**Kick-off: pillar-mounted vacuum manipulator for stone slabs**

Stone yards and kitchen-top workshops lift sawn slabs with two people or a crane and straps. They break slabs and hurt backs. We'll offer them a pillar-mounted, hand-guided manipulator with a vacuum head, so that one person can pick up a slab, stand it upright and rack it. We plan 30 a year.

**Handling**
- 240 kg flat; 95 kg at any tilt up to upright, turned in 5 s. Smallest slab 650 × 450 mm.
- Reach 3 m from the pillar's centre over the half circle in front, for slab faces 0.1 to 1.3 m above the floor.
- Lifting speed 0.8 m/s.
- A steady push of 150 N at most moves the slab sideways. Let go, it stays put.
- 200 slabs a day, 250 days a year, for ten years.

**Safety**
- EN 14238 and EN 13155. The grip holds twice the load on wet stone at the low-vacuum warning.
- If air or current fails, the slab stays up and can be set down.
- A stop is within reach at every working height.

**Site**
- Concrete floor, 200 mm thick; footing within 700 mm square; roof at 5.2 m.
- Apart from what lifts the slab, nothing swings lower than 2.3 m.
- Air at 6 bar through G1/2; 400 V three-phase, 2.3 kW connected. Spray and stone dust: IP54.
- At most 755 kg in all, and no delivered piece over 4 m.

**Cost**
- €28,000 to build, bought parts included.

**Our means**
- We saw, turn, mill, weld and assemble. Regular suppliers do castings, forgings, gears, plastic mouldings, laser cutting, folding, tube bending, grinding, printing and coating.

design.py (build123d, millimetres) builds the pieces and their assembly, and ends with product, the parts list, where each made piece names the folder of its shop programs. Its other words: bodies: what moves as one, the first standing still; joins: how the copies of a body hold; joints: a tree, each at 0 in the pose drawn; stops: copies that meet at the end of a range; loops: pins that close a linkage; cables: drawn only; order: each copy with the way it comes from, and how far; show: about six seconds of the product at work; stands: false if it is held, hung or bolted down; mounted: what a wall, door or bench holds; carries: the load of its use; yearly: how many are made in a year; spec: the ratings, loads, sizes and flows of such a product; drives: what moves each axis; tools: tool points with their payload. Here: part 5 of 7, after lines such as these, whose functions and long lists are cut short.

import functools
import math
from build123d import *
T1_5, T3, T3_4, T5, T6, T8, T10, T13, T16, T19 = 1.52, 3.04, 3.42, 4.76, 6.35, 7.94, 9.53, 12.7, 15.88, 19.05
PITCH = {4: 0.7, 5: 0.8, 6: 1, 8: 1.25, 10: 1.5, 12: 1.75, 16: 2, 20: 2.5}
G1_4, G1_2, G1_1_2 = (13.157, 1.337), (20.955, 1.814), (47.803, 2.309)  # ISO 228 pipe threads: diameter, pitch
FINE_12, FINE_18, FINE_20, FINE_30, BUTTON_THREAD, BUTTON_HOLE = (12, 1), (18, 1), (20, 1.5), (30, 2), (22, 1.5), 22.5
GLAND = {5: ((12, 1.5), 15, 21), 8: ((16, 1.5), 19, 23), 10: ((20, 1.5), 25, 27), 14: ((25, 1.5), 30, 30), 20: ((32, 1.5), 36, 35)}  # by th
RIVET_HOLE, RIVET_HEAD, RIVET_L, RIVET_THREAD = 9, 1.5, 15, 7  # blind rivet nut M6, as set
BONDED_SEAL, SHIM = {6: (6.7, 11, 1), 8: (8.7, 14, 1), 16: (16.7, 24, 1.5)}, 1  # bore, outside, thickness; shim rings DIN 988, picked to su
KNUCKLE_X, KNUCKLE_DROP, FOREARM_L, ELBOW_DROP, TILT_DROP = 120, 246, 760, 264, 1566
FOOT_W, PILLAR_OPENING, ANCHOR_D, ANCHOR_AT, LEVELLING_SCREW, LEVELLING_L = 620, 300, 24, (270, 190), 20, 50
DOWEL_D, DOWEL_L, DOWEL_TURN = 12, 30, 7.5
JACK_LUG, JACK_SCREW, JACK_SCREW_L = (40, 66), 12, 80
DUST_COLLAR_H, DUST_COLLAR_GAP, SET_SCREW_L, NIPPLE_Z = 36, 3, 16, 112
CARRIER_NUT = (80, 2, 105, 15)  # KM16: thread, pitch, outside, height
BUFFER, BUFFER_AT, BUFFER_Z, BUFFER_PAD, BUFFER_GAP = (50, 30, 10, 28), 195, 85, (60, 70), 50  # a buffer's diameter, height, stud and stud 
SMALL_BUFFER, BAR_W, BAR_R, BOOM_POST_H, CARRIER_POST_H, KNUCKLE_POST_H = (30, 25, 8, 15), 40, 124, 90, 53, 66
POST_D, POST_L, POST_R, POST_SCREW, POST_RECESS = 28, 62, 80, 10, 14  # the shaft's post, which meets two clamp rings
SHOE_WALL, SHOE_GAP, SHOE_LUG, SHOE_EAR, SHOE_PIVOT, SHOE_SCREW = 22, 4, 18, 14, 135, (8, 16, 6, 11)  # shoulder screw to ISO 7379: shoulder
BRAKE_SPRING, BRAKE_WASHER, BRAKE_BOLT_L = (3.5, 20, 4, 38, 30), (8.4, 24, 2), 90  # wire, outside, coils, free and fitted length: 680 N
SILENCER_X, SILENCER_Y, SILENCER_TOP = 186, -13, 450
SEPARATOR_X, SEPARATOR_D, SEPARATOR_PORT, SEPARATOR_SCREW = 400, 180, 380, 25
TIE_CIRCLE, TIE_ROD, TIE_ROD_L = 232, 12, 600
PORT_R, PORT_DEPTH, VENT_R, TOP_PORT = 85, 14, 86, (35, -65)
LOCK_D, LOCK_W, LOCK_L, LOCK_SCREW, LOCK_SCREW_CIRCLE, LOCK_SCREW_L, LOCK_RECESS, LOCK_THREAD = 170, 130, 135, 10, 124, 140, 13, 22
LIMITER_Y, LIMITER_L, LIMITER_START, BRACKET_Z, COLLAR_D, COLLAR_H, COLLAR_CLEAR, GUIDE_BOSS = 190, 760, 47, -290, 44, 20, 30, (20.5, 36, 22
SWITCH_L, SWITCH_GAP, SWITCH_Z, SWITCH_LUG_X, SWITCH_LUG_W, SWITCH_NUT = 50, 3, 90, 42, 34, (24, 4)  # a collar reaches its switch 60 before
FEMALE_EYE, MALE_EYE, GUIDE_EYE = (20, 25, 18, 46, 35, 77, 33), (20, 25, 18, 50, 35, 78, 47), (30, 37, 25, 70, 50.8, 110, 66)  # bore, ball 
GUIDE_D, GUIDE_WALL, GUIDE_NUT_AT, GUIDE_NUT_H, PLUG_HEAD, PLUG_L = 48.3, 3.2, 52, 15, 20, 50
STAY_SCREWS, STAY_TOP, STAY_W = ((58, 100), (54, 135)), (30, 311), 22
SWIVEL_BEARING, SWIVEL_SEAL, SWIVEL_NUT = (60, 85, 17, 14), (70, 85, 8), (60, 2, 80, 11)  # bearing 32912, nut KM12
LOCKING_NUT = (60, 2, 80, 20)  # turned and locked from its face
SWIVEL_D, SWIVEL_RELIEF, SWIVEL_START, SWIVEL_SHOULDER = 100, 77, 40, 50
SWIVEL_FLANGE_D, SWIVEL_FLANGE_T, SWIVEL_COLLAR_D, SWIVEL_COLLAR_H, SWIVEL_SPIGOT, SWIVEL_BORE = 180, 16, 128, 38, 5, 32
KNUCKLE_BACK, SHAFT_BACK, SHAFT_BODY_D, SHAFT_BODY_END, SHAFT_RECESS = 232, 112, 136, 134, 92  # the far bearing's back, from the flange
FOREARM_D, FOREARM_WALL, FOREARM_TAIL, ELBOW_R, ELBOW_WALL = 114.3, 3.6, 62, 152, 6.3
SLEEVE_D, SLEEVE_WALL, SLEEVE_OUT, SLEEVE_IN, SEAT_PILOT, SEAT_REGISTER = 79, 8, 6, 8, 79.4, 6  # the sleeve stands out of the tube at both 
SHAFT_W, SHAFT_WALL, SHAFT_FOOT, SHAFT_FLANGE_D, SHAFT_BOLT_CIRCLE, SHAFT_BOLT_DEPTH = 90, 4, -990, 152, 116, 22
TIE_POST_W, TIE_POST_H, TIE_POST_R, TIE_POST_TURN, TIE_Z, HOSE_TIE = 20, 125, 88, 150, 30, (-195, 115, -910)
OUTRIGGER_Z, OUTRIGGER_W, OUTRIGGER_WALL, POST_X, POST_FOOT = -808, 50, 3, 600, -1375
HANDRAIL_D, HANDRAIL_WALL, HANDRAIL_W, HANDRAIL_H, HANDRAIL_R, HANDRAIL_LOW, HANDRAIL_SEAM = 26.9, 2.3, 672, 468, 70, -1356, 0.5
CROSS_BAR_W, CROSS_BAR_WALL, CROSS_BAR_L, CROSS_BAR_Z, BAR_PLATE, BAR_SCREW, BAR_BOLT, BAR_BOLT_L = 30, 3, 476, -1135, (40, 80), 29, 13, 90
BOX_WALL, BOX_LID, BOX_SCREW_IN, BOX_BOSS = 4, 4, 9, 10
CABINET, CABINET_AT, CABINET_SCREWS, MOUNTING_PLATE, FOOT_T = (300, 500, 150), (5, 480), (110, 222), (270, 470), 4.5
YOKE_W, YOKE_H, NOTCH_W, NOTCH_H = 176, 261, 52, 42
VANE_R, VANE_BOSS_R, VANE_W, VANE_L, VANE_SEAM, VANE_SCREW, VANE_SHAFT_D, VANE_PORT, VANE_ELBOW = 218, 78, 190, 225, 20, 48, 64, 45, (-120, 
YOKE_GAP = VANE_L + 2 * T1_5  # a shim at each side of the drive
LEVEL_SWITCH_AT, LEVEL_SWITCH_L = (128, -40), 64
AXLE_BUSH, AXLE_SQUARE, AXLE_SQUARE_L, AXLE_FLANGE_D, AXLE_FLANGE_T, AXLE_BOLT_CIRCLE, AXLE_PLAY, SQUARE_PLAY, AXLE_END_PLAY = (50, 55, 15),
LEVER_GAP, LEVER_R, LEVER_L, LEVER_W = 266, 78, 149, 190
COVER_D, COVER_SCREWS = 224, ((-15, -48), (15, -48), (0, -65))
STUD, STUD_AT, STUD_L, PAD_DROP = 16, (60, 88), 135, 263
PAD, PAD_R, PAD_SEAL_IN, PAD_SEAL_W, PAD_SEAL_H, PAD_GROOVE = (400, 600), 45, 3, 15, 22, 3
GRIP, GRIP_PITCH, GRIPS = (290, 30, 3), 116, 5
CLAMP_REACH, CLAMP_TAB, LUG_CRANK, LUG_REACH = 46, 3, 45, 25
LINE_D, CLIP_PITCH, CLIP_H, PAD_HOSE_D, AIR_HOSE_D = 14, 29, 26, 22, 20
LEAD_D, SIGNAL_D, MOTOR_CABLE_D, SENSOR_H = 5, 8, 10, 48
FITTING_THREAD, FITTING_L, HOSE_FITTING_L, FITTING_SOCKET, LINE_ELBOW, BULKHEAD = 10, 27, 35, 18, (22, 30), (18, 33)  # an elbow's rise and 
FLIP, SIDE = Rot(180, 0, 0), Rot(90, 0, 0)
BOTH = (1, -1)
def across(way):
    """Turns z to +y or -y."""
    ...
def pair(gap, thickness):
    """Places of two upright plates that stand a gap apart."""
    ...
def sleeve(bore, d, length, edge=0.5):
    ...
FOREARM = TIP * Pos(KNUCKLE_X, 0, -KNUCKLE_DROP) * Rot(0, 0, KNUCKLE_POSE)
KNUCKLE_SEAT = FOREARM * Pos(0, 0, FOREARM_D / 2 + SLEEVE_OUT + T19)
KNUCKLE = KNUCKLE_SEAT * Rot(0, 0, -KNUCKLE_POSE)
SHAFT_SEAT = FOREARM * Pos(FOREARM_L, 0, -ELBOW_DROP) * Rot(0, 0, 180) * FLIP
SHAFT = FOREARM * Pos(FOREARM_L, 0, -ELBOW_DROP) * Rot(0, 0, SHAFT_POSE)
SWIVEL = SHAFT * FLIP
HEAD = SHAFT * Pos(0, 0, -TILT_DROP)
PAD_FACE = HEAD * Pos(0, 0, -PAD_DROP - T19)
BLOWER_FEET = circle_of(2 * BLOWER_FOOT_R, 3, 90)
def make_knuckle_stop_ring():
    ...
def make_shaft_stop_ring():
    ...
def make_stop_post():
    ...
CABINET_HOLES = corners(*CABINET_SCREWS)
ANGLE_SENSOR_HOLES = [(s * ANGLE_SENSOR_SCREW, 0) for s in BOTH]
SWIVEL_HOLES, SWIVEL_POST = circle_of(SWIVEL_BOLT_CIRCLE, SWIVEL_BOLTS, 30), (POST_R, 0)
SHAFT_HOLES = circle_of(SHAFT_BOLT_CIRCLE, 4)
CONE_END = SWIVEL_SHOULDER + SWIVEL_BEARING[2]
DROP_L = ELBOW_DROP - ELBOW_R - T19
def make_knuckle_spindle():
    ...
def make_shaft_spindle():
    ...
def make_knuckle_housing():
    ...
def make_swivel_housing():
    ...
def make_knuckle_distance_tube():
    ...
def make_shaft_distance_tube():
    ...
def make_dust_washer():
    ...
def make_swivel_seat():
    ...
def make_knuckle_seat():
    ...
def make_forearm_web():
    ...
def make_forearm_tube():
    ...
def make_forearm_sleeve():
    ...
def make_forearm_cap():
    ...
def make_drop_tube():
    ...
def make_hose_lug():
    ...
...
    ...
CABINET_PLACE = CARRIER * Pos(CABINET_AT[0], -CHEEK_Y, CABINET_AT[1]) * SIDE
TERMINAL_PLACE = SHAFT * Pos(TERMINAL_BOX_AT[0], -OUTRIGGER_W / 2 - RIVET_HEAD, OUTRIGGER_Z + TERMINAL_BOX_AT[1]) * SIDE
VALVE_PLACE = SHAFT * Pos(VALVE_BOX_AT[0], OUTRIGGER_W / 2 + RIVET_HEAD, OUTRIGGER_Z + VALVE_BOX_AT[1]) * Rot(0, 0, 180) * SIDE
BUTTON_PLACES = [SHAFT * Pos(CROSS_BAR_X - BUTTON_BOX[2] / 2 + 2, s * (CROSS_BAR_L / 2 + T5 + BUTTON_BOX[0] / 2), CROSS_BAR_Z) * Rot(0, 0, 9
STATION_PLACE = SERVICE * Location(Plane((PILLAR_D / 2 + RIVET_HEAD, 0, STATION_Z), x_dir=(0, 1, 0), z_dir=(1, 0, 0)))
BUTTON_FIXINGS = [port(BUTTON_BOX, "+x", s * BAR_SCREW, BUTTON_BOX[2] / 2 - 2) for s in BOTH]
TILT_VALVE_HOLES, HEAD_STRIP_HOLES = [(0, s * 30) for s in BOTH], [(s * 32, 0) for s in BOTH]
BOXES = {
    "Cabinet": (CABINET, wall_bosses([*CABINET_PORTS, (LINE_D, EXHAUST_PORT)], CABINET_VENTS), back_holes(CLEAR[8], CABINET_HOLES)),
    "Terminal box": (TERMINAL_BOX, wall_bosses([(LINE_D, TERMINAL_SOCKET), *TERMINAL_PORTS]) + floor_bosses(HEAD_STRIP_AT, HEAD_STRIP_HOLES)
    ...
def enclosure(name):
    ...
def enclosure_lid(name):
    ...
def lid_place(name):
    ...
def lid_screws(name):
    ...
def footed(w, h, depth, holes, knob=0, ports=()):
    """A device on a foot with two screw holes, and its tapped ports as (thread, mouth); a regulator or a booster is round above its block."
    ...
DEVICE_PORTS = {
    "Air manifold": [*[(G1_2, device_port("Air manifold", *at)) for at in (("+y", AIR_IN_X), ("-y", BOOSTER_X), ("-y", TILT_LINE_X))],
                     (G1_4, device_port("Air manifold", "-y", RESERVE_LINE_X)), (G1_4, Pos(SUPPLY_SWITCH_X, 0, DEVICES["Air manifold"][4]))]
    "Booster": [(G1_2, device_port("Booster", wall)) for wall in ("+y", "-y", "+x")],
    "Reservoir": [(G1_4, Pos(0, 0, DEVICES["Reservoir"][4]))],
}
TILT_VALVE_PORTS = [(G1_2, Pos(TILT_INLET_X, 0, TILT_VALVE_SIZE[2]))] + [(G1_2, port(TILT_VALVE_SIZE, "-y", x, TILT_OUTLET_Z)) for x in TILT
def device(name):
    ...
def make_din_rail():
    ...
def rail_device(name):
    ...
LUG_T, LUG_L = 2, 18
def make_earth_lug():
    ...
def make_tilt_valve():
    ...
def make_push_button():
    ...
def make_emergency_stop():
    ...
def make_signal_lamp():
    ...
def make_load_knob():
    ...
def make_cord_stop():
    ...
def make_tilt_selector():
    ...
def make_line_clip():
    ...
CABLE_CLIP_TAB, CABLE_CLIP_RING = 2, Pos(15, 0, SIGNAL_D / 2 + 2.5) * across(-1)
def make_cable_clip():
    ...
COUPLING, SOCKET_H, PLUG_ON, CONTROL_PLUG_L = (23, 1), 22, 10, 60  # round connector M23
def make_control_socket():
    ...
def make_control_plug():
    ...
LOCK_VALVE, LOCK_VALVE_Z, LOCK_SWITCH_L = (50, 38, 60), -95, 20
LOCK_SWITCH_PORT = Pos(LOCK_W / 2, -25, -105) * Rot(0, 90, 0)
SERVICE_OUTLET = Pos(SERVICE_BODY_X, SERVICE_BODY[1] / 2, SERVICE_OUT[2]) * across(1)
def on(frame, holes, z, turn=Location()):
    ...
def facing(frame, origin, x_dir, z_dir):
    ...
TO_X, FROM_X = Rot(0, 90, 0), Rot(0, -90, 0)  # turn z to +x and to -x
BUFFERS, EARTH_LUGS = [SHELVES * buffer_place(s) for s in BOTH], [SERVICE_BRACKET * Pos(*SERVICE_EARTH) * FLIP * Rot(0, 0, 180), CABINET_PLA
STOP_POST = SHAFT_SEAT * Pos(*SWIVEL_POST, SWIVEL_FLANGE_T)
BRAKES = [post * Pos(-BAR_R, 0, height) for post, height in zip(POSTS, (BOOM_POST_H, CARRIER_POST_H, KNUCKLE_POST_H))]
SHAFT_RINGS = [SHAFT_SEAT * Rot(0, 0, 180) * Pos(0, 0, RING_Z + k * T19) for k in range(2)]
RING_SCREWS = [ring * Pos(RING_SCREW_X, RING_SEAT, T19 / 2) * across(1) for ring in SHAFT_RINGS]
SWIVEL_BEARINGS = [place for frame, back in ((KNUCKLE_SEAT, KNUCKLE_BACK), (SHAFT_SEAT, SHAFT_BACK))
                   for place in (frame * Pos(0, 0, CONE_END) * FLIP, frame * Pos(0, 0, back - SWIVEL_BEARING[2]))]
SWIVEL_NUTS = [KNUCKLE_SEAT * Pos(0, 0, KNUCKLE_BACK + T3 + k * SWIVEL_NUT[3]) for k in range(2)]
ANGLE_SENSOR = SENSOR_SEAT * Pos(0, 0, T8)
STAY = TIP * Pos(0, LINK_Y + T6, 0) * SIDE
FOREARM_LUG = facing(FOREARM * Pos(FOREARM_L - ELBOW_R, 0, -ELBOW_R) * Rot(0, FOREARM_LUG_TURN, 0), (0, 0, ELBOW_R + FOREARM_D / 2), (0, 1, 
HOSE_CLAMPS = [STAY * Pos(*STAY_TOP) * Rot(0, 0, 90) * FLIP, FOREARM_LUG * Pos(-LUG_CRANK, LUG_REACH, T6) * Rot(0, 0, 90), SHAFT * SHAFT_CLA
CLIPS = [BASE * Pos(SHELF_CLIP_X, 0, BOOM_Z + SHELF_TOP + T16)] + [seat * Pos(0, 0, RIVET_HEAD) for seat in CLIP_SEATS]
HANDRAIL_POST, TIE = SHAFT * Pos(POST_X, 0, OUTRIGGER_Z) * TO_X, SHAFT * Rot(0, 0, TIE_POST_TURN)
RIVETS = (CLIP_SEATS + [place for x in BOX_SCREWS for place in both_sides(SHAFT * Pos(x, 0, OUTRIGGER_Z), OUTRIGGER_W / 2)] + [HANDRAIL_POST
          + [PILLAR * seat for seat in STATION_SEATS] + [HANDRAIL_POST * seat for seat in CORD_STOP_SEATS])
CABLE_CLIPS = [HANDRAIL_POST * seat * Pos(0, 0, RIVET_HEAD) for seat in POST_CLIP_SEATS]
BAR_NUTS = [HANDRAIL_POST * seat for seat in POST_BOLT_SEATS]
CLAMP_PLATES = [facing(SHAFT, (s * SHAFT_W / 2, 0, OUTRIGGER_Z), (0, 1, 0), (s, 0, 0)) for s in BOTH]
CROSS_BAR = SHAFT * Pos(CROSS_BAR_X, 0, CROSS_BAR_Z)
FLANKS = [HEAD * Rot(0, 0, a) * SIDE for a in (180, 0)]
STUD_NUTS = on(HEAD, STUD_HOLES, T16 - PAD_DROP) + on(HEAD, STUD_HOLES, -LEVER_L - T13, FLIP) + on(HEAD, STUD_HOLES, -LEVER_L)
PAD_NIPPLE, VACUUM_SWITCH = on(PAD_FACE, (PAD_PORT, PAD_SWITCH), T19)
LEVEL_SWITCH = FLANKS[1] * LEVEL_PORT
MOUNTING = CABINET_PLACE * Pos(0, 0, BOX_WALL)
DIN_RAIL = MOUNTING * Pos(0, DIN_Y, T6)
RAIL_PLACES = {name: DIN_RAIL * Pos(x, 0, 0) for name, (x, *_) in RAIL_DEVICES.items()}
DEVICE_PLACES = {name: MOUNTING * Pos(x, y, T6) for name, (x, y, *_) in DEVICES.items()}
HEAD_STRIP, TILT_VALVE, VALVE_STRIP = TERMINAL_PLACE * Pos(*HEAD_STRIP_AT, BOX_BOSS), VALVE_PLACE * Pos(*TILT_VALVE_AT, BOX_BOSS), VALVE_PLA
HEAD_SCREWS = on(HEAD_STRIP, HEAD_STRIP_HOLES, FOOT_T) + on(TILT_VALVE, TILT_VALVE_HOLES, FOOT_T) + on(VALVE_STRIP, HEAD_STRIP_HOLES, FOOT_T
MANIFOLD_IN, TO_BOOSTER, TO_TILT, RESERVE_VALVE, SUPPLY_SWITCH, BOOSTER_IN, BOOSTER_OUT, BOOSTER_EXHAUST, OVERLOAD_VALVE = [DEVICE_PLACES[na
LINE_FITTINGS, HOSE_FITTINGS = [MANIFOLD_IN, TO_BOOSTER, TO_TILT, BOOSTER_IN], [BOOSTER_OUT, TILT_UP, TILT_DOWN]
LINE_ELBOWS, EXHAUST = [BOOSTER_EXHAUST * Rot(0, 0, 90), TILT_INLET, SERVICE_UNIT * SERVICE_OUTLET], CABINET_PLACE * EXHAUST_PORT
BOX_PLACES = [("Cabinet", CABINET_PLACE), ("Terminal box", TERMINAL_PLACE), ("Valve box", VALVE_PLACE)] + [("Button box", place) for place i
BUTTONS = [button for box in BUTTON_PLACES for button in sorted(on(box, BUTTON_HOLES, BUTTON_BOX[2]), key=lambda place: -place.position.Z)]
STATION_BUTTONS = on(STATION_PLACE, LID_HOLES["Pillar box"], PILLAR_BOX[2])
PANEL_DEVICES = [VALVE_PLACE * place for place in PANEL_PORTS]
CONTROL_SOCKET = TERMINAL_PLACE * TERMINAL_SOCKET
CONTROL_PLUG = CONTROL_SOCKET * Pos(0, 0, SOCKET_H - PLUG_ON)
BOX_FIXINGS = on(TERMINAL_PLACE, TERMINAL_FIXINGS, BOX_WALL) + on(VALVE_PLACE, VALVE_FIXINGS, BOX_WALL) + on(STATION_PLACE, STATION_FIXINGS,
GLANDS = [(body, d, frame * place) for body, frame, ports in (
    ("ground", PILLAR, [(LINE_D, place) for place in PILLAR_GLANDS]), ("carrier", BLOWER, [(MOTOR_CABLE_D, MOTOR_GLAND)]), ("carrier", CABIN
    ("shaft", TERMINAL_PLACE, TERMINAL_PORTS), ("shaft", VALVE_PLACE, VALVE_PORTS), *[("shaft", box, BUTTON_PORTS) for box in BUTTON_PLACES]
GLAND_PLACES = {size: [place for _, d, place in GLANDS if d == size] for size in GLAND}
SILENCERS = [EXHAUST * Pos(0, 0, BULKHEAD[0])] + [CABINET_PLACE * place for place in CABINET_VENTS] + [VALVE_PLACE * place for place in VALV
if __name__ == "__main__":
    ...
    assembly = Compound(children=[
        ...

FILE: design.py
        *[place * socket_screw(6, 16) for place in on(STAY, STAY_SCREWS, 0, FLIP)],  # Stay screw
        KNUCKLE * make_knuckle_housing(),  # Knuckle housing-1
        KNUCKLE * Rot(0, 0, 180) * Pos(0, 0, SWIVEL_START) * make_knuckle_stop_ring(),  # Knuckle stop ring-1

        KNUCKLE_SEAT * make_knuckle_spindle(),  # Knuckle spindle-1
        SHAFT_SEAT * make_shaft_spindle(),  # Shaft spindle-1
        *[place * hex_bolt(10, 35) for seat in (KNUCKLE_SEAT, SHAFT_SEAT) for place in on(seat, SWIVEL_HOLES, SWIVEL_FLANGE_T)],  # Swivel bolt
        *[place * taper_cup(*SWIVEL_BEARING) for place in SWIVEL_BEARINGS],  # Swivel bearing cup
        *[place * taper_cone(*SWIVEL_BEARING) for place in SWIVEL_BEARINGS],  # Swivel bearing cone
        KNUCKLE_SEAT * Pos(0, 0, CONE_END) * make_knuckle_distance_tube(),  # Knuckle distance tube-1
        SHAFT_SEAT * Pos(0, 0, CONE_END) * make_shaft_distance_tube(),  # Shaft distance tube-1
        *[frame * Pos(0, 0, SWIVEL_START) * shaft_seal(*SWIVEL_SEAL) for frame in (KNUCKLE, SWIVEL)],  # Swivel seal
        KNUCKLE_SEAT * Pos(0, 0, KNUCKLE_BACK) * make_dust_washer(),  # Dust washer-1
        *[place * slotted_nut(*SWIVEL_NUT) for place in SWIVEL_NUTS],  # Swivel nut
        SHAFT_SEAT * Pos(0, 0, SHAFT_BACK) * make_locking_nut(),  # Locking nut-1
        STOP_POST * make_stop_post(),  # Stop post-1
        STOP_POST * Pos(0, 0, POST_L - POST_RECESS) * socket_screw(POST_SCREW, 60),  # Post screw-1
        KNUCKLE_SEAT * Pos(0, 0, -T19) * make_knuckle_seat(),  # Knuckle seat-1
        SHAFT_SEAT * FLIP * make_swivel_seat(),  # Swivel seat-1
        FOREARM * make_forearm_tube(),  # Forearm tube-1
        FOREARM * Pos(0, 0, -FOREARM_D / 2 - SLEEVE_OUT) * make_forearm_sleeve(),  # Forearm sleeve-1
        *[FOREARM * place * make_forearm_web() for place in pair(FOREARM_D, T6)],  # Forearm web
        FOREARM * Pos(-FOREARM_TAIL, 0, 0) * FROM_X * make_forearm_cap(),  # Forearm cap-1
        FOREARM * Pos(FOREARM_L - ELBOW_R, 0, 0) * make_weld_elbow(),  # Weld elbow-1
        FOREARM * Pos(FOREARM_L, 0, -ELBOW_R - DROP_L) * make_drop_tube(),  # Drop tube-1
        *[place * make_hose_lug() for place in (FOREARM_LUG, SHAFT * SHAFT_LUG)],  # Hose lug
        *[place * make_hose_clamp() for place in HOSE_CLAMPS],  # Hose clamp
        *[place * Pos(0, 0, CLAMP_TAB) * socket_screw(6, 10) for place in HOSE_CLAMPS],  # Hose clamp screw
        *[place * make_line_clip() for place in CLIPS],  # Line clip
        *[place * Pos(0, 0, CLIP_H) * socket_screw(6, 40) for place in CLIPS],  # Clip screw
        *[place * make_cable_clip() for place in CABLE_CLIPS],  # Cable clip
        *[place * Pos(0, 0, CABLE_CLIP_TAB) * socket_screw(6, 16) for place in CABLE_CLIPS],  # Cable clip screw
        *[place * make_rivet_nut() for place in RIVETS],  # Rivet nut

        SWIVEL * make_swivel_housing(),  # Swivel housing-1
        *[place * make_shaft_stop_ring() for place in SHAFT_RINGS],  # Shaft stop ring
        *[place * socket_screw(6, 25) for place in RING_SCREWS],  # Ring screw
        *[SHAFT * Pos(0, 0, z) * make_shaft_flange() for z in (SHAFT_TOP, SHAFT_FOOT)],  # Shaft flange
        SHAFT * Pos(0, 0, SHAFT_TOP) * TO_X * make_shaft_tube(),  # Shaft tube-1
        *[place * socket_screw(10, 35) for place in on(SHAFT, SHAFT_HOLES, SHAFT_TOP, FLIP)],  # Shaft screw
        *[place * socket_screw(10, 30) for place in on(SHAFT, SHAFT_HOLES, SHAFT_LOW)],  # Extension screw
        SHAFT * Pos(0, 0, EXTENSION_TOP) * make_extension_disc(),  # Extension disc-1
        SHAFT * Pos(0, 0, EXTENSION_TOP) * TO_X * make_extension_tube(),  # Extension tube-1
        facing(TIE, (TIE_POST_R, 0, SHAFT_FOOT), (0, 1, 0), (1, 0, 0)) * make_tie_post(),  # Tie post-1
        SHAFT * Pos(0, 0, YOKE_TOP) * make_extension_base(),  # Extension base-1
        *[place * socket_screw(12, 30) for place in on(HEAD, EXTENSION_HOLES, YOKE_H, FLIP)],  # Yoke screw
        CLAMP_PLATES[0] * make_outrigger_plate(),  # Outrigger plate-1
        CLAMP_PLATES[1] * make_clamp_plate(),  # Clamp plate-1
        *[place * hex_bolt(10, 110) for place in on(CLAMP_PLATES[1], CLAMP_HOLES, T10)],  # Clamp bolt
        CLAMP_PLATES[1] * Pos(0, 0, SET_SCREW_L) * make_set_screw(),  # Set screw-2
        SHAFT * Pos(0, 0, OUTRIGGER_Z) * make_outrigger_tube(),  # Outrigger tube-1
        HANDRAIL_POST * make_handrail_post(),  # Handrail post-1
        facing(SHAFT, (HANDRAIL_X, 0, HANDRAIL_LOW), (0, 1, 0), (1, 0, 0)) * make_handrail(),  # Handrail-1
        CROSS_BAR * Rot(0, 0, 90) * make_cross_bar(),  # Cross bar-1
        *[CROSS_BAR * place * make_cross_bar_plate() for place in pair(CROSS_BAR_L, T5)],  # Cross bar plate
        *[place * Pos(0, 0, -OUTRIGGER_W - CROSS_BAR_W) * FLIP * hex_bolt(6, BAR_BOLT_L) for place in BAR_NUTS],  # Cross bar bolt
        *[place * stop_nut(6) for place in BAR_NUTS],  # Cross bar nut

        HEAD * Pos(0, 0, YOKE_H) * make_yoke_top(),  # Yoke top-1
        *[flank * Pos(0, 0, YOKE_GAP / 2) * make_yoke_leg() for flank in FLANKS],  # Yoke leg
        *[flank * Pos(0, 0, YOKE_GAP / 2) * sleeve(*AXLE_BUSH, 0.5) for flank in FLANKS],  # Axle bush
        FLANKS[1] * make_vane_case(),  # Vane case-1
        FLANKS[1] * make_vane_shaft(),  # Vane shaft-1
        *[flank * Pos(0, 0, VANE_L / 2) * make_vane_shim() for flank in FLANKS],  # Vane shim
        LEVEL_SWITCH * screw_in(FINE_12, LEVEL_SWITCH_L, 17, 12, 25, 0),  # Level switch-1
        *[place * sunk_screw(10, 35) for flank in FLANKS for place in on(flank, VANE_HOLES, YOKE_Y)],  # Vane screw
        *[flank * Pos(0, 0, LEVER_GAP / 2) * make_tilt_lever() for flank in FLANKS],  # Tilt lever
        HEAD * Pos(0, 0, -LEVER_L - T13) * make_tilt_plate(),  # Tilt plate-1
        *[flank * Pos(0, 0, LEVER_Y) * make_tilt_axle() for flank in FLANKS],  # Tilt axle
        *[place * sunk_screw(10, 30) for flank in FLANKS for place in on(flank, AXLE_HOLES, LEVER_Y + AXLE_FLANGE_T)],  # Axle screw
        *[flank * Pos(0, 0, LEVER_Y + AXLE_FLANGE_T) * make_tilt_cover() for flank in FLANKS],  # Tilt cover
        *[place * sunk_screw(5, 16) for flank in FLANKS for place in on(flank, COVER_SCREWS, LEVER_Y + AXLE_FLANGE_T + T5)],  # Cover screw
        *[place * stud(STUD, STUD_L) for place in on(HEAD, STUD_HOLES, STUD_L + 0.5 - PAD_DROP)],  # Pad stud
        *[place * nut(STUD) for place in STUD_NUTS],  # Stud nut
        HEAD * Pos(0, 0, -PAD_DROP) * make_pad_bracket(),  # Pad bracket-1
        *[place * hex_bolt(8, 25) for place in on(HEAD, PAD_BRACKET_HOLES, T16 - PAD_DROP)],  # Pad bolt
        PAD_FACE * make_pad_plate(),  # Pad plate-1
        PAD_FACE * Pos(0, 0, PAD_GROOVE - PAD_SEAL_H) * make_pad_seal(),  # Pad seal-1
        PAD_FACE * Pos(0, 0, -T10) * make_backing_plate(),  # Backing plate-1
        *[PAD_FACE * Pos(0, (k - (GRIPS - 1) / 2) * GRIP_PITCH, -T10 - GRIP[2]) * make_grip_strip() for k in range(GRIPS)],  # Grip strip
        *[place * washer(*BONDED_SEAL[8]) for place in on(PAD_FACE, BACKING_HOLES, T19)],  # Backing bolt seal
        *[place * hex_bolt(8, 30) for place in on(PAD_FACE, BACKING_HOLES, T19 + BONDED_SEAL[8][2])],  # Backing bolt
        PAD_NIPPLE * make_pad_nipple(),  # Pad nipple-1
        VACUUM_SWITCH * make_pressure_switch(),  # Vacuum switch-1
        HEAD * make_suction_manifold(),  # Suction manifold-1
        *[place * socket_screw(8, 20) for place in on(FLANKS[0], MANIFOLD_HOLES, YOKE_Y + 6)],  # Manifold screw
        HEAD * MANIFOLD_GAUGE * make_vacuum_gauge(),  # Vacuum gauge-1
        SHAFT * make_head_hose(),  # Head hose-1
        HOSE_CLAMPS[2] * CLAMP_RING * make_hose_joiner(),  # Hose joiner-1

        CABINET_PLACE * enclosure("Cabinet"),  # Cabinet-1
        CABINET_PLACE * lid_place("Cabinet") * enclosure_lid("Cabinet"),  # Cabinet lid-1
        MOUNTING * make_mounting_plate(),  # Mounting plate-1
        *[place * socket_screw(8, 18) for place in on(MOUNTING, CABINET_HOLES, T6)],  # Cabinet screw
        DIN_RAIL * make_din_rail(),  # DIN rail-1
        *[place * socket_screw(4, 6) for place in on(MOUNTING, DIN_HOLES, T6 + 1)],  # Rail screw
        RAIL_PLACES["Terminal strip"] * rail_device("Terminal strip"),  # Terminal strip-1
        RAIL_PLACES["Motor starter"] * rail_device("Motor starter"),  # Motor starter-1
        RAIL_PLACES["Power supply"] * rail_device("Power supply"),  # Power supply-1
        RAIL_PLACES["Backup battery"] * rail_device("Backup battery"),  # Backup battery-1
        RAIL_PLACES["Controller"] * rail_device("Controller"),  # Controller-1
        *[place * make_earth_lug() for place in EARTH_LUGS],  # Earth lug
        *[place * Pos(0, 0, LUG_T) * socket_screw(6, 8) for place in EARTH_LUGS],  # Earth screw
        DEVICE_PLACES["Air manifold"] * device("Air manifold"),  # Air manifold-1
        DEVICE_PLACES["No-load regulator"] * device("No-load regulator"),  # No-load regulator-1
        DEVICE_PLACES["Load regulator"] * device("Load regulator"),  # Load regulator-1
        DEVICE_PLACES["Selector valve"] * device("Selector valve"),  # Selector valve-1
        DEVICE_PLACES["Booster"] * device("Booster"),  # Booster-1
        DEVICE_PLACES["Reservoir"] * device("Reservoir"),  # Reservoir-1
        DEVICE_PLACES["Lock reserve"] * device("Lock reserve"),  # Lock reserve-1
        RESERVE_VALVE * screw_in(G1_4, 10, 17, 16, FITTING_L, 4),  # Reserve valve-1
        SUPPLY_SWITCH * make_pressure_switch(),  # Supply switch-1
        OVERLOAD_VALVE * screw_in(G1_4, 10, 19, 18, 40, 0),  # Overload valve-1
        *[place * straight_fitting(LINE_D, 24, FITTING_L) for place in LINE_FITTINGS],  # Line fitting
        *[place * straight_fitting(AIR_HOSE_D, 27, HOSE_FITTING_L) for place in HOSE_FITTINGS],  # Hose fitting
        *[place * make_line_elbow() for place in LINE_ELBOWS],  # Line elbow
        EXHAUST * make_exhaust_bulkhead(),  # Exhaust bulkhead-1
        TERMINAL_PLACE * enclosure("Terminal box"),  # Terminal box-1
        TERMINAL_PLACE * lid_place("Terminal box") * enclosure_lid("Terminal box"),  # Terminal box lid-1
        CONTROL_SOCKET * make_control_socket(),  # Control socket-1
        CONTROL_PLUG * make_control_plug(),  # Control plug-1
        *[place * footed(50, 30, 35, HEAD_STRIP_HOLES) for place in (HEAD_STRIP, VALVE_STRIP)],  # Head terminal strip
        VALVE_PLACE * enclosure("Valve box"),  # Valve box-1
        VALVE_PLACE * lid_place("Valve box") * enclosure_lid("Valve box"),  # Valve box lid-1
        TILT_VALVE * make_tilt_valve(),  # Tilt valve-1
        *[place * washer(*BONDED_SEAL[6]) for place in BOX_FIXINGS],  # Box screw seal
        *[place * Pos(0, 0, BONDED_SEAL[6][2]) * socket_screw(6, 20) for place in BOX_FIXINGS],  # Box screw
        *[place * enclosure("Button box") for place in BUTTON_PLACES],  # Button box
        *[place * lid_place("Button box") * enclosure_lid("Button box") for place in BUTTON_PLACES],  # Button box lid
        *[box * place * Pos(0, 0, T5) * socket_screw(5, 12) for box in BUTTON_PLACES for place in BUTTON_FIXINGS],  # Button box screw
        STATION_PLACE * enclosure("Pillar box"),  # Pillar box-1
        STATION_PLACE * lid_place("Pillar box") * enclosure_lid("Pillar box"),  # Pillar box lid-1
        *[place * make_emergency_stop() for place in (BUTTONS[2], STATION_BUTTONS[1])],  # Emergency stop
        *[place * make_push_button() for place in (*BUTTONS[:2], BUTTONS[4], STATION_BUTTONS[0])],  # Push button
        BUTTONS[3] * make_load_knob(),  # Load knob-1
        BUTTONS[5] * make_tilt_selector(),  # Tilt selector-1
        PANEL_DEVICES[0] * make_signal_lamp(),  # Green lamp-1
        PANEL_DEVICES[1] * make_signal_lamp(),  # Red lamp-1
        PANEL_DEVICES[2] * make_signal_lamp(),  # Buzzer-1
        CORD_STOP * make_cord_stop(),  # Cord stop-1
        *[place * Pos(0, 0, -BOX_WALL) * FLIP * sleeve(BUTTON_THREAD[0], 28, 6) for place in BUTTONS + PANEL_DEVICES + STATION_BUTTONS],  # Panel nut
        *[place * socket_screw(4, 10) for place in on(MOUNTING, DEVICE_HOLES, T6 + FOOT_T) + HEAD_SCREWS + on(ANGLE_SENSOR, ANGLE_SENSOR_HOLES, FOOT_T)],  # Device screw
        *[box * place * socket_screw(4, 16) for name, box in BOX_PLACES for place in lid_screws(name)],  # Lid screw
        *[place * gland(LEAD_D) for place in GLAND_PLACES[LEAD_D]],  # Lead gland
        *[place * gland(SIGNAL_D) for place in GLAND_PLACES[SIGNAL_D]],  # Signal gland
        *[place * gland(MOTOR_CABLE_D) for place in GLAND_PLACES[MOTOR_CABLE_D]],  # Motor gland
        *[place * gland(LINE_D) for place in GLAND_PLACES[LINE_D]],  # Line gland
        *[place * gland(AIR_HOSE_D) for place in GLAND_PLACES[AIR_HOSE_D]],  # Hose gland
        *[place * make_silencer() for place in SILENCERS],  # Silencer
    ])


# ==== The product
YELLOW, BLACK, GREY, PALE, RED = "#f0a030 paint", "#26282b paint", "#8d9094 paint", "#c9cbc8 paint", "#c8384a paint"
CAST_GREY, BLACKENED, BRIGHT, HOSE_BEIGE, LINE_GREY = "#a4a7a6 paint", "blackened steel", "zinc steel", "#b9aaa0 plastic", "#8b8f8e plastic"
S355, ALLOY, ALU = "structural steel S355", "alloy steel 42CrMo4", "aluminium 6061-T6"

ABOVE, BELOW, AHEAD, BEHIND, LEFT, RIGHT = (0, 0, 1), (0, 0, -1), (1, 0, 0), (-1, 0, 0), (0, 1, 0), (0, -1, 0)


def each(*items):
    """Names of copies: "Piece" is its first copy, ("Piece", n) its first n, ("Piece", m, n) those from m to n."""
    spans = [(item, 1) if isinstance(item, str) else item for item in items]
    return [f"{name}-{k}" for name, *ends in spans for k in range(ends[0] if len(ends) > 1 else 1, ends[-1] + 1)]


def made(material, finish, *names, **words):
    return {name: {"folder": name.lower().replace(" ", "_"), "material": material, "finish": finish, **words} for name in names}


def standard(size, *names, **words):
    return {name: {"bought": size, **words} for name in names}


def bought(what, material, finish, grams, *threads, **words):
    return {"bought": what, "material": material, "finish": finish, "grams": grams, **({"threads": list(threads)} if threads else {}), **words}


def male(size, length, at=Location()):
    """A thread that runs down from a place."""
    d, pitch = size if isinstance(size, tuple) else (size, PITCH[size])
    return {"male": True, "d": d, "pitch": pitch, "from": spot(at), "to": spot(at, z=-length)}


def female(size, length, at=Location()):
    return {**male(size, length, at), "male": False}


def tapped(ports):
    return [female(thread, PORT_DEPTH, mouth) for thread, mouth in ports]


def two_parts(what, fixed, moving, material="steel", finish="steel", threads=()):
    return {fixed[0]: bought(what, material, finish, fixed[1], *threads), moving[0]: bought(what, material, finish, moving[1])}


def box_pieces(name, what, grams, lid_grams):
    size, bosses, _ = BOXES[name]
    threads = [female(thread, depth, mouth) for thread, mouth, depth in bosses] + [female(4, 14, lid_place(name) * Pos(x, y)) for x, y in lid_holes(size)]
    return {name: bought(what, "aluminium", PALE, grams, *threads), f"{name} lid": bought(f"lid of the {what}, with its gasket", "aluminium", PALE, lid_grams)}  # lid and gasket are one solid


GLAND_PIECES = {LEAD_D: ("Lead gland", "3.5 to 7", 4), SIGNAL_D: ("Signal gland", "4.5 to 10", 7), MOTOR_CABLE_D: ("Motor gland", "7 to 13", 12), LINE_D: ("Line gland", "9 to 17", 19), AIR_HOSE_D: ("Hose gland", "11 to 21", 30)}


def glands_on(body):
    return [(GLAND_PIECES[size][0], k, k) for size in GLAND for k, at in enumerate([b for b, d, _ in GLANDS if d == size], 1) if at == body]


def joined(how, first, *others):
    return [[first, other, how] for other in each(*others)]


def paired(how, firsts, seconds):
    return [[a, b, how] for a, b in zip(each(*firsts), each(*seconds), strict=True)]


def put(frame, direction, travel, *items):
    return {"put": [items[0]] if str(items[0]).startswith("@") else each(*items), "from": way(frame, *direction), "travel": travel}


def put_singly(frame, direction, travel, *items):
    return [{**put(frame, direction, travel, *items), "put": [name]} for name in each(*items)]


def put_each(name, places, travel, first=1):
    """One step a copy, each along the axis of its own place."""
    return [put(place, ABOVE, travel, (name, k, k)) for k, place in enumerate(places, first)]


def put_sides(frame, travel, *names, first=1):
    return [put(frame, side, travel, *[(name, k, k) for name in names]) for k, side in enumerate((LEFT, RIGHT), first)]


def group(name, first, *steps):
    return {"group": name, "steps": [{"put": each(*first)}, *steps]}


def pivot_steps(frame, pin, cap, first, screw):
    return [put(frame, LEFT, 180, pin), *put_sides(frame, 20, cap, first=first), *put_sides(frame, 40, "Pin screw", first=screw)]


def boss_steps(frame, first, tube):
    return [put(frame, LEFT, 50, *taper("Arm bearing", first)), put(frame, RIGHT, 110, tube), put(frame, RIGHT, 50, *taper("Arm bearing", first + 1)),
            *put_sides(frame, 20, "Arm seal", first=first), *put_sides(frame, 30, "Bearing spacer", first=first), *put_sides(frame, 10, "Arm shim", first=first)]


def brake_steps(k, shoe, first):
    """The shoes close on the hub from either side, and the bolt takes washers, spring and nut."""
    brake, washers = BRAKES[k - 1], [("Brake washer", n, n) for n in range(3 * k - 2, 3 * k + 1)]
    return [*put_sides(brake, 100, shoe, first=first), put(brake, ABOVE, 28, ("Shoe screw", 2 * k - 1, 2 * k)), put(brake, RIGHT, 10, washers[0]), put(brake, RIGHT, 95, ("Brake bolt", k, k)),
            put(brake, LEFT, 55, washers[1]), put(brake, LEFT, 55, ("Brake spring", k, k)), put(brake, LEFT, 25, washers[2]), put(brake, LEFT, 20, ("Brake nut", k, k))]


def taper(name, k):
    return (f"{name} cup", k, k), (f"{name} cone", k, k)


def hinge(name, fixed, moves, frame, axis, **words):
    return {"name": name, "type": "hinge", "on": fixed, "moves": moves, "at": spot(frame), "axis": way(frame, *axis), **words}


def stops(joint, ends, firsts, seconds):
    return [{"joint": joint, "at": at, "between": [a, b]} for at, a, b in zip(ends, each(*firsts), each(*seconds), strict=True)]


BLOWER_NAME = "two-stage side channel blower with motor 400 V 2.2 kW, 450 mbar, two silencers"  # the blades on the two faces of its impeller work in series
PIECES = {
    **made(S355, YELLOW, "Foot plate", "Pillar tube", "Foot gusset", "Foot ring", "Pillar flange", "Flange rib", "Head tube", "Head ring", "Lower shelf", "Top shelf", "Shelf gusset", "Shelf rib", "Jack lug",
           "Buffer bracket", "Buffer pad", "Sensor pad",
           "Boom channel", "Boom end plate", "Boom bulkhead", "Pivot tube", "Pivot journal", "Drum tube", "Drum diaphragm", "Drum lid", "Drum cover", "Drum flange", "Boom post", "Carrier post", "Knuckle post",
           "Cheek", "Carrier top plate", "Front web", "Back web", "Cross plate", "Trunnion arm", "Side rail", "Front rail", "Shelf knee", "Frame bar", "Frame post", "Frame upright", "Band bar",
           "Arm channel", "Arm doubler", "Arm end plate", "Fork plate", "Tail plate", "Tail boss", "Main boss", "Guide tube",
           "Forearm tube", "Forearm sleeve", "Forearm web", "Forearm cap", "Drop tube", "Knuckle seat", "Swivel seat", "Hose lug", "Shaft tube", "Shaft flange",
           "Outrigger plate", "Clamp plate", "Outrigger tube", "Handrail post", "Handrail", "Cross bar", "Cross bar plate", "Yoke top", "Yoke leg"),
    **made("mild steel S235", YELLOW, "Service bracket"),
    **made(S355, YELLOW, "Guide plug", threads=[female(FINE_30, PLUG_L, FLIP)]),
    **made(S355, BRIGHT, "Stop collar", threads=[female(FINE_20, COLLAR_H, FLIP)]),
    **made(S355, BLACK, "Top hub", "Hub flange", "Hub rib", "Carrier hub", "Cartridge rib", "Carrier stop ring", "Tilt lever", "Tilt plate", "Pad bracket"),
    **made(S355, GREY, "Link plate", "Tip boss", "Knuckle housing", "Knuckle stop ring", "Extension disc", "Extension tube", "Extension base", "Tie post"),
    **made(S355, BLACKENED, "Large pin cap"),
    **made(S355, BRIGHT, "Stop post", "Shaft stop ring", "Small pin cap", "Guide spacer", "Dust washer", "Hub shim", "Vane shim", "Limiter bracket", "Guide boss", "Switch lug", "Hose stay", "Tail sleeve"),
    **made(ALLOY, BLACKENED, "Carrier spindle", "Main pin", "Fork pin", "Guide pin", "Link pin", "Tail pin", "Trunnion pin", "Bearing spacer", "Main distance tube", "Tip distance tube",
           "Carrier distance tube", "Knuckle distance tube", "Shaft distance tube", "Tilt axle"),
    **made(ALLOY, BRIGHT, "Knuckle spindle", "Shaft spindle"),
    **made("hardened shaft steel", "chrome", "Piston rod"),
    **made(ALU, "aluminium", "Lower housing", "Dust collar", "Blower spacer", "Cylinder barrel", "Rod cap", "End cap", "Piston", "Trunnion ring", "Pad plate", "Backing plate"),
    **made("aluminium 7075-T6", "aluminium", "Swivel housing"),
    **made("aluminium 5052-H32", YELLOW, "Tilt cover"),
    **made("aluminium 5052-H32", "aluminium", "Mounting plate"),
    **made("foam", "black rubber", "Pad seal"),  # closed-cell EPDM
    **made("rubber NBR", "black rubber", "Grip strip", "Buffer ring"),
    **made("phenolic laminate", "#3a2a20 plastic", "Hub brake shoe", "Knuckle brake shoe"),
    **made("spring steel", BRIGHT, "Brake spring"),

    # Every screw on a link that moves goes in with medium threadlocker, and every pipe thread with sealant
    **standard("ISO4017 M16x40", "Spindle screw"),  # class 10.9 at 260 N m: each clamps with 100 kN, against 30 kN of working load
    **standard(f"ISO4017 M{LEVELLING_SCREW}x{LEVELLING_L}", "Levelling screw"), **standard(f"ISO4032 M{LEVELLING_SCREW}", "Levelling nut"), **standard(f"ISO2338 {DOWEL_D}x{DOWEL_L}", "Flange dowel"),
    **standard(f"ISO4017 M8x{BRAKE_BOLT_L}", "Brake bolt"), **standard("ISO7040 M8", "Brake nut"), **standard(f"ISO4762 M{LOCK_SCREW}x{LOCK_SCREW_L}", "Lock screw"), **standard("ISO4762 M6x25", "Ring screw"),
    **standard("ISO4017 M16x50", "Pillar bolt"), **standard("ISO4017 M16x30", "Hub bolt"), **standard("ISO4017 M10x110", "Blower bolt", "Clamp bolt"), **standard("ISO4017 M10x35", "Swivel bolt"),
    **standard("ISO4017 M10x20", "Tail screw"), **standard("ISO4017 M8x30", "Backing bolt"), **standard("ISO4017 M8x25", "Pad bolt"),
    **standard("ISO4762 M16x40", "Piston screw"), **standard("ISO4762 M12x30", "Yoke screw"), **standard("ISO4762 M10x60", "Post screw"),
    **standard("ISO4762 M10x35", "Shaft screw"), **standard("ISO4762 M10x30", "Extension screw"), **standard("ISO4762 M8x20", "Manifold screw"), **standard("ISO4762 M8x18", "Cabinet screw"), **standard("ISO4762 M8x16", "Band screw"),
    **standard("ISO4762 M6x40", "Clip screw"), **standard("ISO4762 M6x20", "Box screw"), **standard("ISO4762 M6x16", "Stay screw", "Cable clip screw"), **standard("ISO4762 M6x10", "Service screw", "Drum screw", "Hose clamp screw"),
    **standard("ISO4762 M6x8", "Earth screw"), **standard("ISO4762 M5x12", "Button box screw"), **standard("ISO4762 M4x16", "Lid screw"), **standard("ISO4762 M4x10", "Device screw"), **standard("ISO4762 M4x6", "Rail screw"),
    **standard("ISO10642 M12x30", "Pin screw"), **standard("ISO10642 M10x35", "Vane screw"), **standard("ISO10642 M10x30", "Axle screw"), **standard("ISO10642 M8x20", "Trunnion screw"), **standard("ISO10642 M5x16", "Cover screw"),
    **standard(f"ISO4032 M{STUD}", "Stud nut", finish=BLACKENED), **standard("ISO4032 M16", "Pillar nut"), **standard("ISO4032 M12", "Tie nut"), **standard("ISO4032 M10", "Buffer nut"),
    **standard(f"ISO4017 M{JACK_SCREW}x{JACK_SCREW_L}", "Jack screw"), **standard(f"ISO4032 M{JACK_SCREW}", "Jack nut"), **standard(f"ISO4017 M6x{BAR_BOLT_L}", "Cross bar bolt"), **standard("ISO7040 M6", "Cross bar nut"),
    **standard("ISO4035 M20x1.5", "Jam nut"), **standard(f"ISO4026 M8x{SET_SCREW_L}", "Set screw"),
    **standard(f"ROD M{STUD}x{STUD_L}", "Pad stud", finish=BLACKENED), **standard(f"ROD M{TIE_ROD}x{TIE_ROD_L}", "Tie rod"), **standard("ORING 195x3", "Cap O-ring"),
    "Housing screw": bought("countersunk socket screw M16 x 40, 10.9", "steel", BLACKENED, 85, male(16, 30, Pos(0, 0, -10))),
    "Rivet nut": bought("blind rivet nut M6 for walls of 3 to 5.5, as set", "steel", BRIGHT, 5, female(6, RIVET_THREAD, Pos(0, 0, RIVET_HEAD - RIVET_L + RIVET_THREAD))),
    "Arm shim": bought("shim ring 40 x 50 x 1, steel, DIN 988", "steel", "steel", 5.5), "Guide shim": bought("shim ring 30 x 42 x 1, steel, DIN 988", "steel", "steel", 5.3),
    # Ring and lip of a bonded seal are one solid
    "Piston screw seal": bought("bonded seal M16, 16.7 x 24 x 1.5, nitrile", "steel", BRIGHT, 2.2), "Backing bolt seal": bought("bonded seal M8, 8.7 x 14 x 1, nitrile", "steel", BRIGHT, 0.55),
    "Box screw seal": bought("bonded seal M6, 6.7 x 11 x 1, nitrile", "steel", BRIGHT, 0.35),
    "Boom buffer": bought("polyurethane stop buffer 50 x 30, stud M10 x 28, 10 kN", "TPU", "black rubber", 115, male(*BUFFER[2:])),
    "Stop buffer": bought("polyurethane stop buffer 30 x 25, stud M8 x 15", "TPU", "black rubber", 35, male(*SMALL_BUFFER[2:])),
    "Locking nut": bought("precision lock nut M60 x 2, 80 x 20, with spanner holes and three locking screws in its face", "steel", "steel", 330, female(LOCKING_NUT[:2], LOCKING_NUT[3], FLIP)),
    "Limiter rod": bought("threaded rod DIN 976, M20 x 1.5, 760 long, 8.8", "steel", BRIGHT, 1690, male(FINE_20, LIMITER_L)),
    "Switch nut": bought("fixing nut M18 x 1 of a proximity switch, 24 across flats", "brass", "nickel", 8, female(FINE_18, SWITCH_NUT[1], FLIP)),
    "Guide nut": bought("thin nut M30 x 2, ISO 8675", "steel", BRIGHT, 125, female(FINE_30, GUIDE_NUT_H, FLIP)),
    **{name: bought("large washer 10.5 x 30 x 2.5, ISO 7093", "steel", BRIGHT, 12) for name in ("Tail washer", "Blower washer")},
    "Brake washer": bought("large washer 8.4 x 24 x 2, ISO 7093", "steel", BRIGHT, 6),
    "Shoe screw": bought("shoulder screw 8 x 16, M6, ISO 7379, 12.9", "steel", BLACKENED, 14, male(*SHOE_SCREW[2:])),
    "Grease nipple": bought("grease nipple M6 x 1, DIN 71412 A", "steel", BRIGHT, 3.1, male(6, 5.5)),
    "Carrier nut": bought("slotted lock nut KM16, M80 x 2", "steel", "steel", 400, female(CARRIER_NUT[:2], CARRIER_NUT[3], FLIP)),
    "Swivel nut": bought("slotted lock nut KM12, M60 x 2", "steel", "steel", 170, female(SWIVEL_NUT[:2], SWIVEL_NUT[3], FLIP)),

    **two_parts("spherical roller bearing 22214, 70 x 125 x 31", ("Boom bearing outer ring", 690), ("Boom bearing inner ring", 860)),
    **two_parts("taper roller bearing 32016, 80 x 125 x 29", ("Carrier bearing cup", 390), ("Carrier bearing cone", 880)),
    **two_parts("taper roller bearing 33108, 40 x 75 x 26", ("Arm bearing cup", 165), ("Arm bearing cone", 335)),
    **two_parts("taper roller bearing 32912, 60 x 85 x 17", ("Swivel bearing cup", 100), ("Swivel bearing cone", 190)),
    **two_parts("maintenance-free rod end, bore 30, shank M30 x 2", ("Guide eye", 792), ("Guide eye ball", 277), threads=[male(FINE_30, GUIDE_EYE[6], Pos(0, 0, GUIDE_EYE[5]))]),
    **two_parts("maintenance-free rod end, bore 20, shank M20 x 1.5", ("Rod eye", 250), ("Rod eye ball", 94), threads=[male(FINE_20, MALE_EYE[6], Pos(0, 0, MALE_EYE[5]))]),
    **two_parts("maintenance-free rod end, bore 20, tapped M20 x 1.5", ("Limiter eye", 286), ("Limiter eye ball", 94), threads=[female(FINE_20, FEMALE_EYE[6], Pos(0, 0, FEMALE_EYE[5]))]),
    "Trunnion bush": bought("wrapped composite bush 25 x 28 x 25", "steel", "bronze", 24),
    "Rod bush": bought("wrapped composite bush 30 x 34 x 25", "steel", "bronze", 38),
    "Axle bush": bought("wrapped composite bush 50 x 55 x 15", "steel", "bronze", 47),
    "Main seal": bought("rotary shaft seal 100 x 125 x 12, type A, nbr", "rubber NBR", "black rubber", 75),
    "Arm seal": bought("rotary shaft seal 50 x 75 x 7, type A, nbr", "rubber NBR", "black rubber", 26),
    "Swivel seal": bought("rotary shaft seal 70 x 85 x 8, type A, nbr", "rubber NBR", "black rubber", 26),
    "Rod wiper": bought("rod seal and wiper 30 x 38 x 5, polyurethane u-cup", "TPU", "blue rubber", 2),
    "Piston seal": bought("low-friction pneumatic piston seal 200 x 184 x 8, nbr u-cup", "rubber NBR", "black rubber", 45),
    "Guide band": bought("split guide band 15 x 1.5 for a 200 bore, PTFE and bronze", "PTFE", "brown plastic", 42, flexible=True),
    "Weld elbow": bought("butt-weld elbow 90 degrees, 114.3 x 6.3, EN 10253", "mild steel S235", YELLOW, 3950),
    "Grommet": bought("rubber grommet for a 50 hole, bore 40", "rubber", "black rubber", 14),
    "Shelf edge guard": bought("edge guard strip for 16 plate, 940 long", "rubber", "black rubber", 120),
    "Cheek edge guard": bought("edge guard strip for 8 plate, 250 long", "rubber", "black rubber", 20),

    "Blower housing": bought(BLOWER_NAME, "aluminium", CAST_GREY, 24000, female(GLAND[MOTOR_CABLE_D][0], 10, MOTOR_GLAND),
                             *[female(G1_1_2, 25, Pos(s * SILENCER_X, SILENCER_Y, SILENCER_TOP)) for s in BOTH], *[female(10, 22, Pos(x, y) * FLIP) for x, y in BLOWER_FEET]),
    "Blower impeller": bought(BLOWER_NAME, "aluminium", "aluminium", 6000),
    "Reversing valve": bought("suck and blow valve G1 1/2, 24 V, stays in its last position", "aluminium", CAST_GREY, 2600, male(G1_1_2, PIPE_IN), female(G1_1_2, 25, Pos(VALVE_SIDE, 0, VALVE_AXIS) * TO_X)),
    "Vacuum filter": bought("vacuum filter G1 1/2 with paper cartridge", "steel", CAST_GREY, 3000, female(G1_1_2, 25, Pos(0, 0, FILTER_UNION_L) * FLIP), female(G1_1_2, 25, Pos(*FILTER_PORT))),
    "Relief valve": bought("vacuum relief valve G1 1/2 on its tee, set to 430 mbar", "aluminium", CAST_GREY, 1100, male(G1_1_2, PIPE_IN), female(G1_1_2, 25, Pos(0, 0, RELIEF_TOP))),
    "Check valve": bought("angle check valve G1 1/2 with hose cuff", "aluminium", CAST_GREY, 550, male(G1_1_2, PIPE_IN)),
    **{name: bought(f"pipe union G1 1/2, {length} long", "aluminium", "aluminium", grams, male(G1_1_2, PIPE_IN), male(G1_1_2, PIPE_IN, Pos(0, 0, length + PIPE_IN)))
       for name, length, grams in (("Pipe union", UNION_L, 480), ("Filter union", FILTER_UNION_L, 340))},
    "Water separator": bought("water separator and vacuum reserve, 13 litres, G1 1/2", "steel", RED, 6500, female(G1_2, 10, Pos(0, 0, SEPARATOR_FOOT) * FLIP),
                              *[female(G1_1_2, 25, Pos(s * SEPARATOR_STUB, 0, SEPARATOR_PORT) * Rot(0, 90 * s, 0)) for s in BOTH]),
    "Separator band": bought("vessel clamp band 180", "steel", PALE, 850, *[female(8, 10, Pos(s * SEPARATOR_SCREW, -SEPARATOR_LUG, 0) * across(-1)) for s in BOTH]),
    "Drain cock": bought("drain cock G1/2", "brass", "nickel", 350, male(G1_2, 10, FLIP)),
    "Hose cuff": bought("hose cuff G1 1/2", "aluminium", "aluminium", 300, male(G1_1_2, PIPE_IN)),
    "Cuff band": bought("hose clamp 68 to 73 with one bolt", "steel", BLACK, 110),
    "Filter hose": bought("spiral suction hose 56 x 46", "TPU", "#8f8c88 plastic", 330),
    "Head hose": bought("spiral suction hose 56 x 46", "TPU", HOSE_BEIGE, 700),
    "Hose joiner": bought("hose joiner 56", "aluminium", "aluminium", 190),
    "Hose clamp": bought("hose clamp 62 with tab", "stainless steel 304", "stainless steel", 75),
    "Suction manifold": bought("suction manifold with hose cuff", "aluminium", BLACK, 550, female(G1_4, 12, MANIFOLD_GAUGE)),
    "Vacuum switch": bought("electronic vacuum switch G1/4, 24 V, with an analogue output", "brass", "nickel", 90, male(G1_4, 10)),
    "Vacuum gauge": bought("vacuum gauge 50, G1/4 at the back, 0 to 600 mbar", "stainless steel 304", "stainless steel", 90, male(G1_4, 11)),
    "Pad nipple": bought("hose nipple G1/2", "brass", "nickel", 110, male(G1_2, 12)),
    "Vane case": bought("pneumatic quadrant vane actuator, 90 degrees, 1100 Nm at 6 bar, with end stops", "aluminium", "#d8cdb4 paint", 13000,
                        *[female(10, 20, Pos(x, y, s * VANE_L / 2) * Rot(90 - 90 * s, 0, 0)) for x, y in VANE_HOLES for s in BOTH], female(FINE_12, LEVEL_SWITCH_L + 2, LEVEL_PORT)),
    "Vane shaft": bought("pneumatic quadrant vane actuator, 90 degrees, 1100 Nm at 6 bar, with end stops", "steel", "steel", 6000),
    "Level switch": bought("pressure-proof inductive switch M12 x 1, 24 V, 10 bar", "stainless steel 304", "stainless steel", 70, male(FINE_12, LEVEL_SWITCH_L)),
    "Silencer": bought("sintered silencer G1/2", "brass", "brass", 55, male(G1_2, 12)),
    "Blocking valve": bought("blocking valve G1/2, 24 V 8 W, shuts without current or air", "aluminium", "aluminium", 520, male(G1_2, 12)),
    "Lowering valve": bought("solenoid valve G1/4 with silencer, 24 V 4 W, shut without current, with a hand button", "aluminium", "aluminium", 150, male(G1_4, 12)),
    "Cushion valve": bought("solenoid valve G1/2 with silencer, 24 V 8 W, shut without current; it always lets air in", "aluminium", "aluminium", 220, male(G1_2, 12)),
    "Cushion throttle": bought("exhaust throttle G1/2 with silencer", "brass", "brass", 70, male(G1_2, 12)),
    "Pressure sensor": bought("pressure sensor G1/4, 24 V, 0 to 10 bar", "stainless steel 304", "stainless steel", 90, male(G1_4, 10)),
    "Rod lock": bought("rod lock for a 30 rod, holds 30 kN both ways, sprung shut, opens at 4 bar, with its release valve 24 V 2 W", "aluminium", "aluminium", 9000, female(FINE_12, LOCK_SWITCH_L + 2, LOCK_SWITCH_PORT)),
    "Lock switch": bought("inductive switch M12 x 1, 24 V, which sees the rod lock open", "brass", "nickel", 30, male(FINE_12, LOCK_SWITCH_L)),
    "Angle sensor": bought("gyro-aided inclination sensor, 24 V, two channels 4 to 20 mA", "aluminium", "aluminium", 120),
    "Air service unit": bought("air service unit G1/2: cock, 5 micron filter, regulator, gauge", "aluminium", CAST_GREY, 1100, *tapped([(G1_2, SERVICE_OUTLET)])),
    "Isolator": bought("lockable isolator 400 V 16 A with fuses and earth terminal", "PC", "light grey plastic", 550),

    **box_pieces("Cabinet", "enclosure 300 x 500 x 150, IP65", 3850, 1370), **box_pieces("Terminal box", "enclosure 150 x 80 x 100, IP65", 520, 120),
    **box_pieces("Valve box", "enclosure 200 x 170 x 160, IP65", 1400, 340), **box_pieces("Button box", "button enclosure 60 x 260 x 60, IP65", 480, 150),
    **box_pieces("Pillar box", "button enclosure 70 x 150 x 60, IP65", 330, 100),
    "DIN rail": bought("top hat rail 35 x 7.5, EN 60715, 270 long", "steel", BRIGHT, 100),
    "Earth lug": bought("ring terminal M6 for 2.5 mm2, on a toothed washer", "copper", "nickel", 4),
    "Terminal strip": bought("terminal strip with earth and fuse terminals, 400 V 24 A", "PA6", "grey plastic", 110),
    "Head terminal strip": bought("terminal strip, 20 ways, 24 V", "PA6", "grey plastic", 60),
    "Motor starter": bought("motor starter 400 V 6.3 A: contactor with overload relay", "PA6", "dark grey plastic", 420),
    "Power supply": bought("power supply 400 V to 24 V 2.5 A, short-circuit proof", "aluminium", "aluminium", 330),
    "Backup battery": bought("uninterruptible supply 24 V 2.5 A with its battery, 0.8 Ah", "PA6", "dark grey plastic", 500),
    "Controller": bought("safety controller 24 V, 20 inputs, 6 analogue inputs, 16 outputs, 1 analogue output 0 to 10 V", "PA6", "yellow plastic", 330),
    "Control socket": bought("panel socket M23, 19 ways, keyed, thread M25 x 1.5", "brass", "nickel", 70, male(GLAND[LINE_D][0], BOX_BOSS - 1), male(COUPLING, PLUG_ON, Pos(0, 0, SOCKET_H))),
    "Control plug": bought("cable plug M23, 19 ways, keyed", "brass", "nickel", 120, female(COUPLING, PLUG_ON, FLIP)),
    "Proximity switch": bought("inductive proximity switch M18 x 50, 24 V, senses at 8 mm", "brass", "nickel", 60, male(FINE_18, SWITCH_L)),
    "Air manifold": bought("air manifold G1/2, seven ports", "aluminium", "aluminium", 620, *tapped(DEVICE_PORTS["Air manifold"])),
    "Supply switch": bought("pressure switch G1/4, 24 V, opens under 5.2 bar", "brass", "nickel", 90, male(G1_4, 10)),
    "Reserve valve": bought("non-return valve G1/4, push-in 8", "brass", "nickel", 35, male(G1_4, 10)),
    "Lock reserve": bought("air reservoir 0.5 litres, 16 bar", "stainless steel 304", "stainless steel", 550),
    "Overload valve": bought("safety valve G1/4, sealed at 5.3 bar", "brass", "brass", 70, male(G1_4, 10)),
    "Line fitting": bought("push-in fitting G1/2 for a 14 tube", "brass", "nickel", 50, male(G1_2, FITTING_THREAD)),
    "Line elbow": bought("swivel push-in elbow G1/2 for a 14 tube", "brass", "nickel", 75, male(G1_2, FITTING_THREAD)),
    "Hose fitting": bought("hose fitting G1/2 for a hose 20 x 13", "brass", "nickel", 85, male(G1_2, FITTING_THREAD)),
    "Exhaust bulkhead": bought("bulkhead fitting M25 x 1.5, push-in 14 to female G1/2", "brass", "nickel", 110, male(GLAND[LINE_D][0], BOX_BOSS - 1), *tapped([(G1_2, Pos(0, 0, BULKHEAD[0]))])),
    "No-load regulator": bought("precision pressure regulator, 0.1 to 6 bar", "aluminium", "aluminium", 300),
    "Load regulator": bought("proportional pressure regulator 24 V 3 W, 0 to 10 V for 0 to 6 bar", "aluminium", "aluminium", 380),
    "Selector valve": bought("selector valve 3/2, 24 V 2 W, with a 1 mm choke in its outlet", "aluminium", "aluminium", 180),
    "Booster": bought("volume booster G1/2, 1:1", "aluminium", "aluminium", 650, *tapped(DEVICE_PORTS["Booster"])),
    "Reservoir": bought("air reservoir 0.1 litres, 16 bar", "stainless steel 304", "stainless steel", 200, *tapped(DEVICE_PORTS["Reservoir"])),
    "Tilt valve": bought("valve 5/3, 24 V 2 W, with throttles and pilot-operated check valves", "aluminium", "aluminium", 620, *tapped(TILT_VALVE_PORTS)),
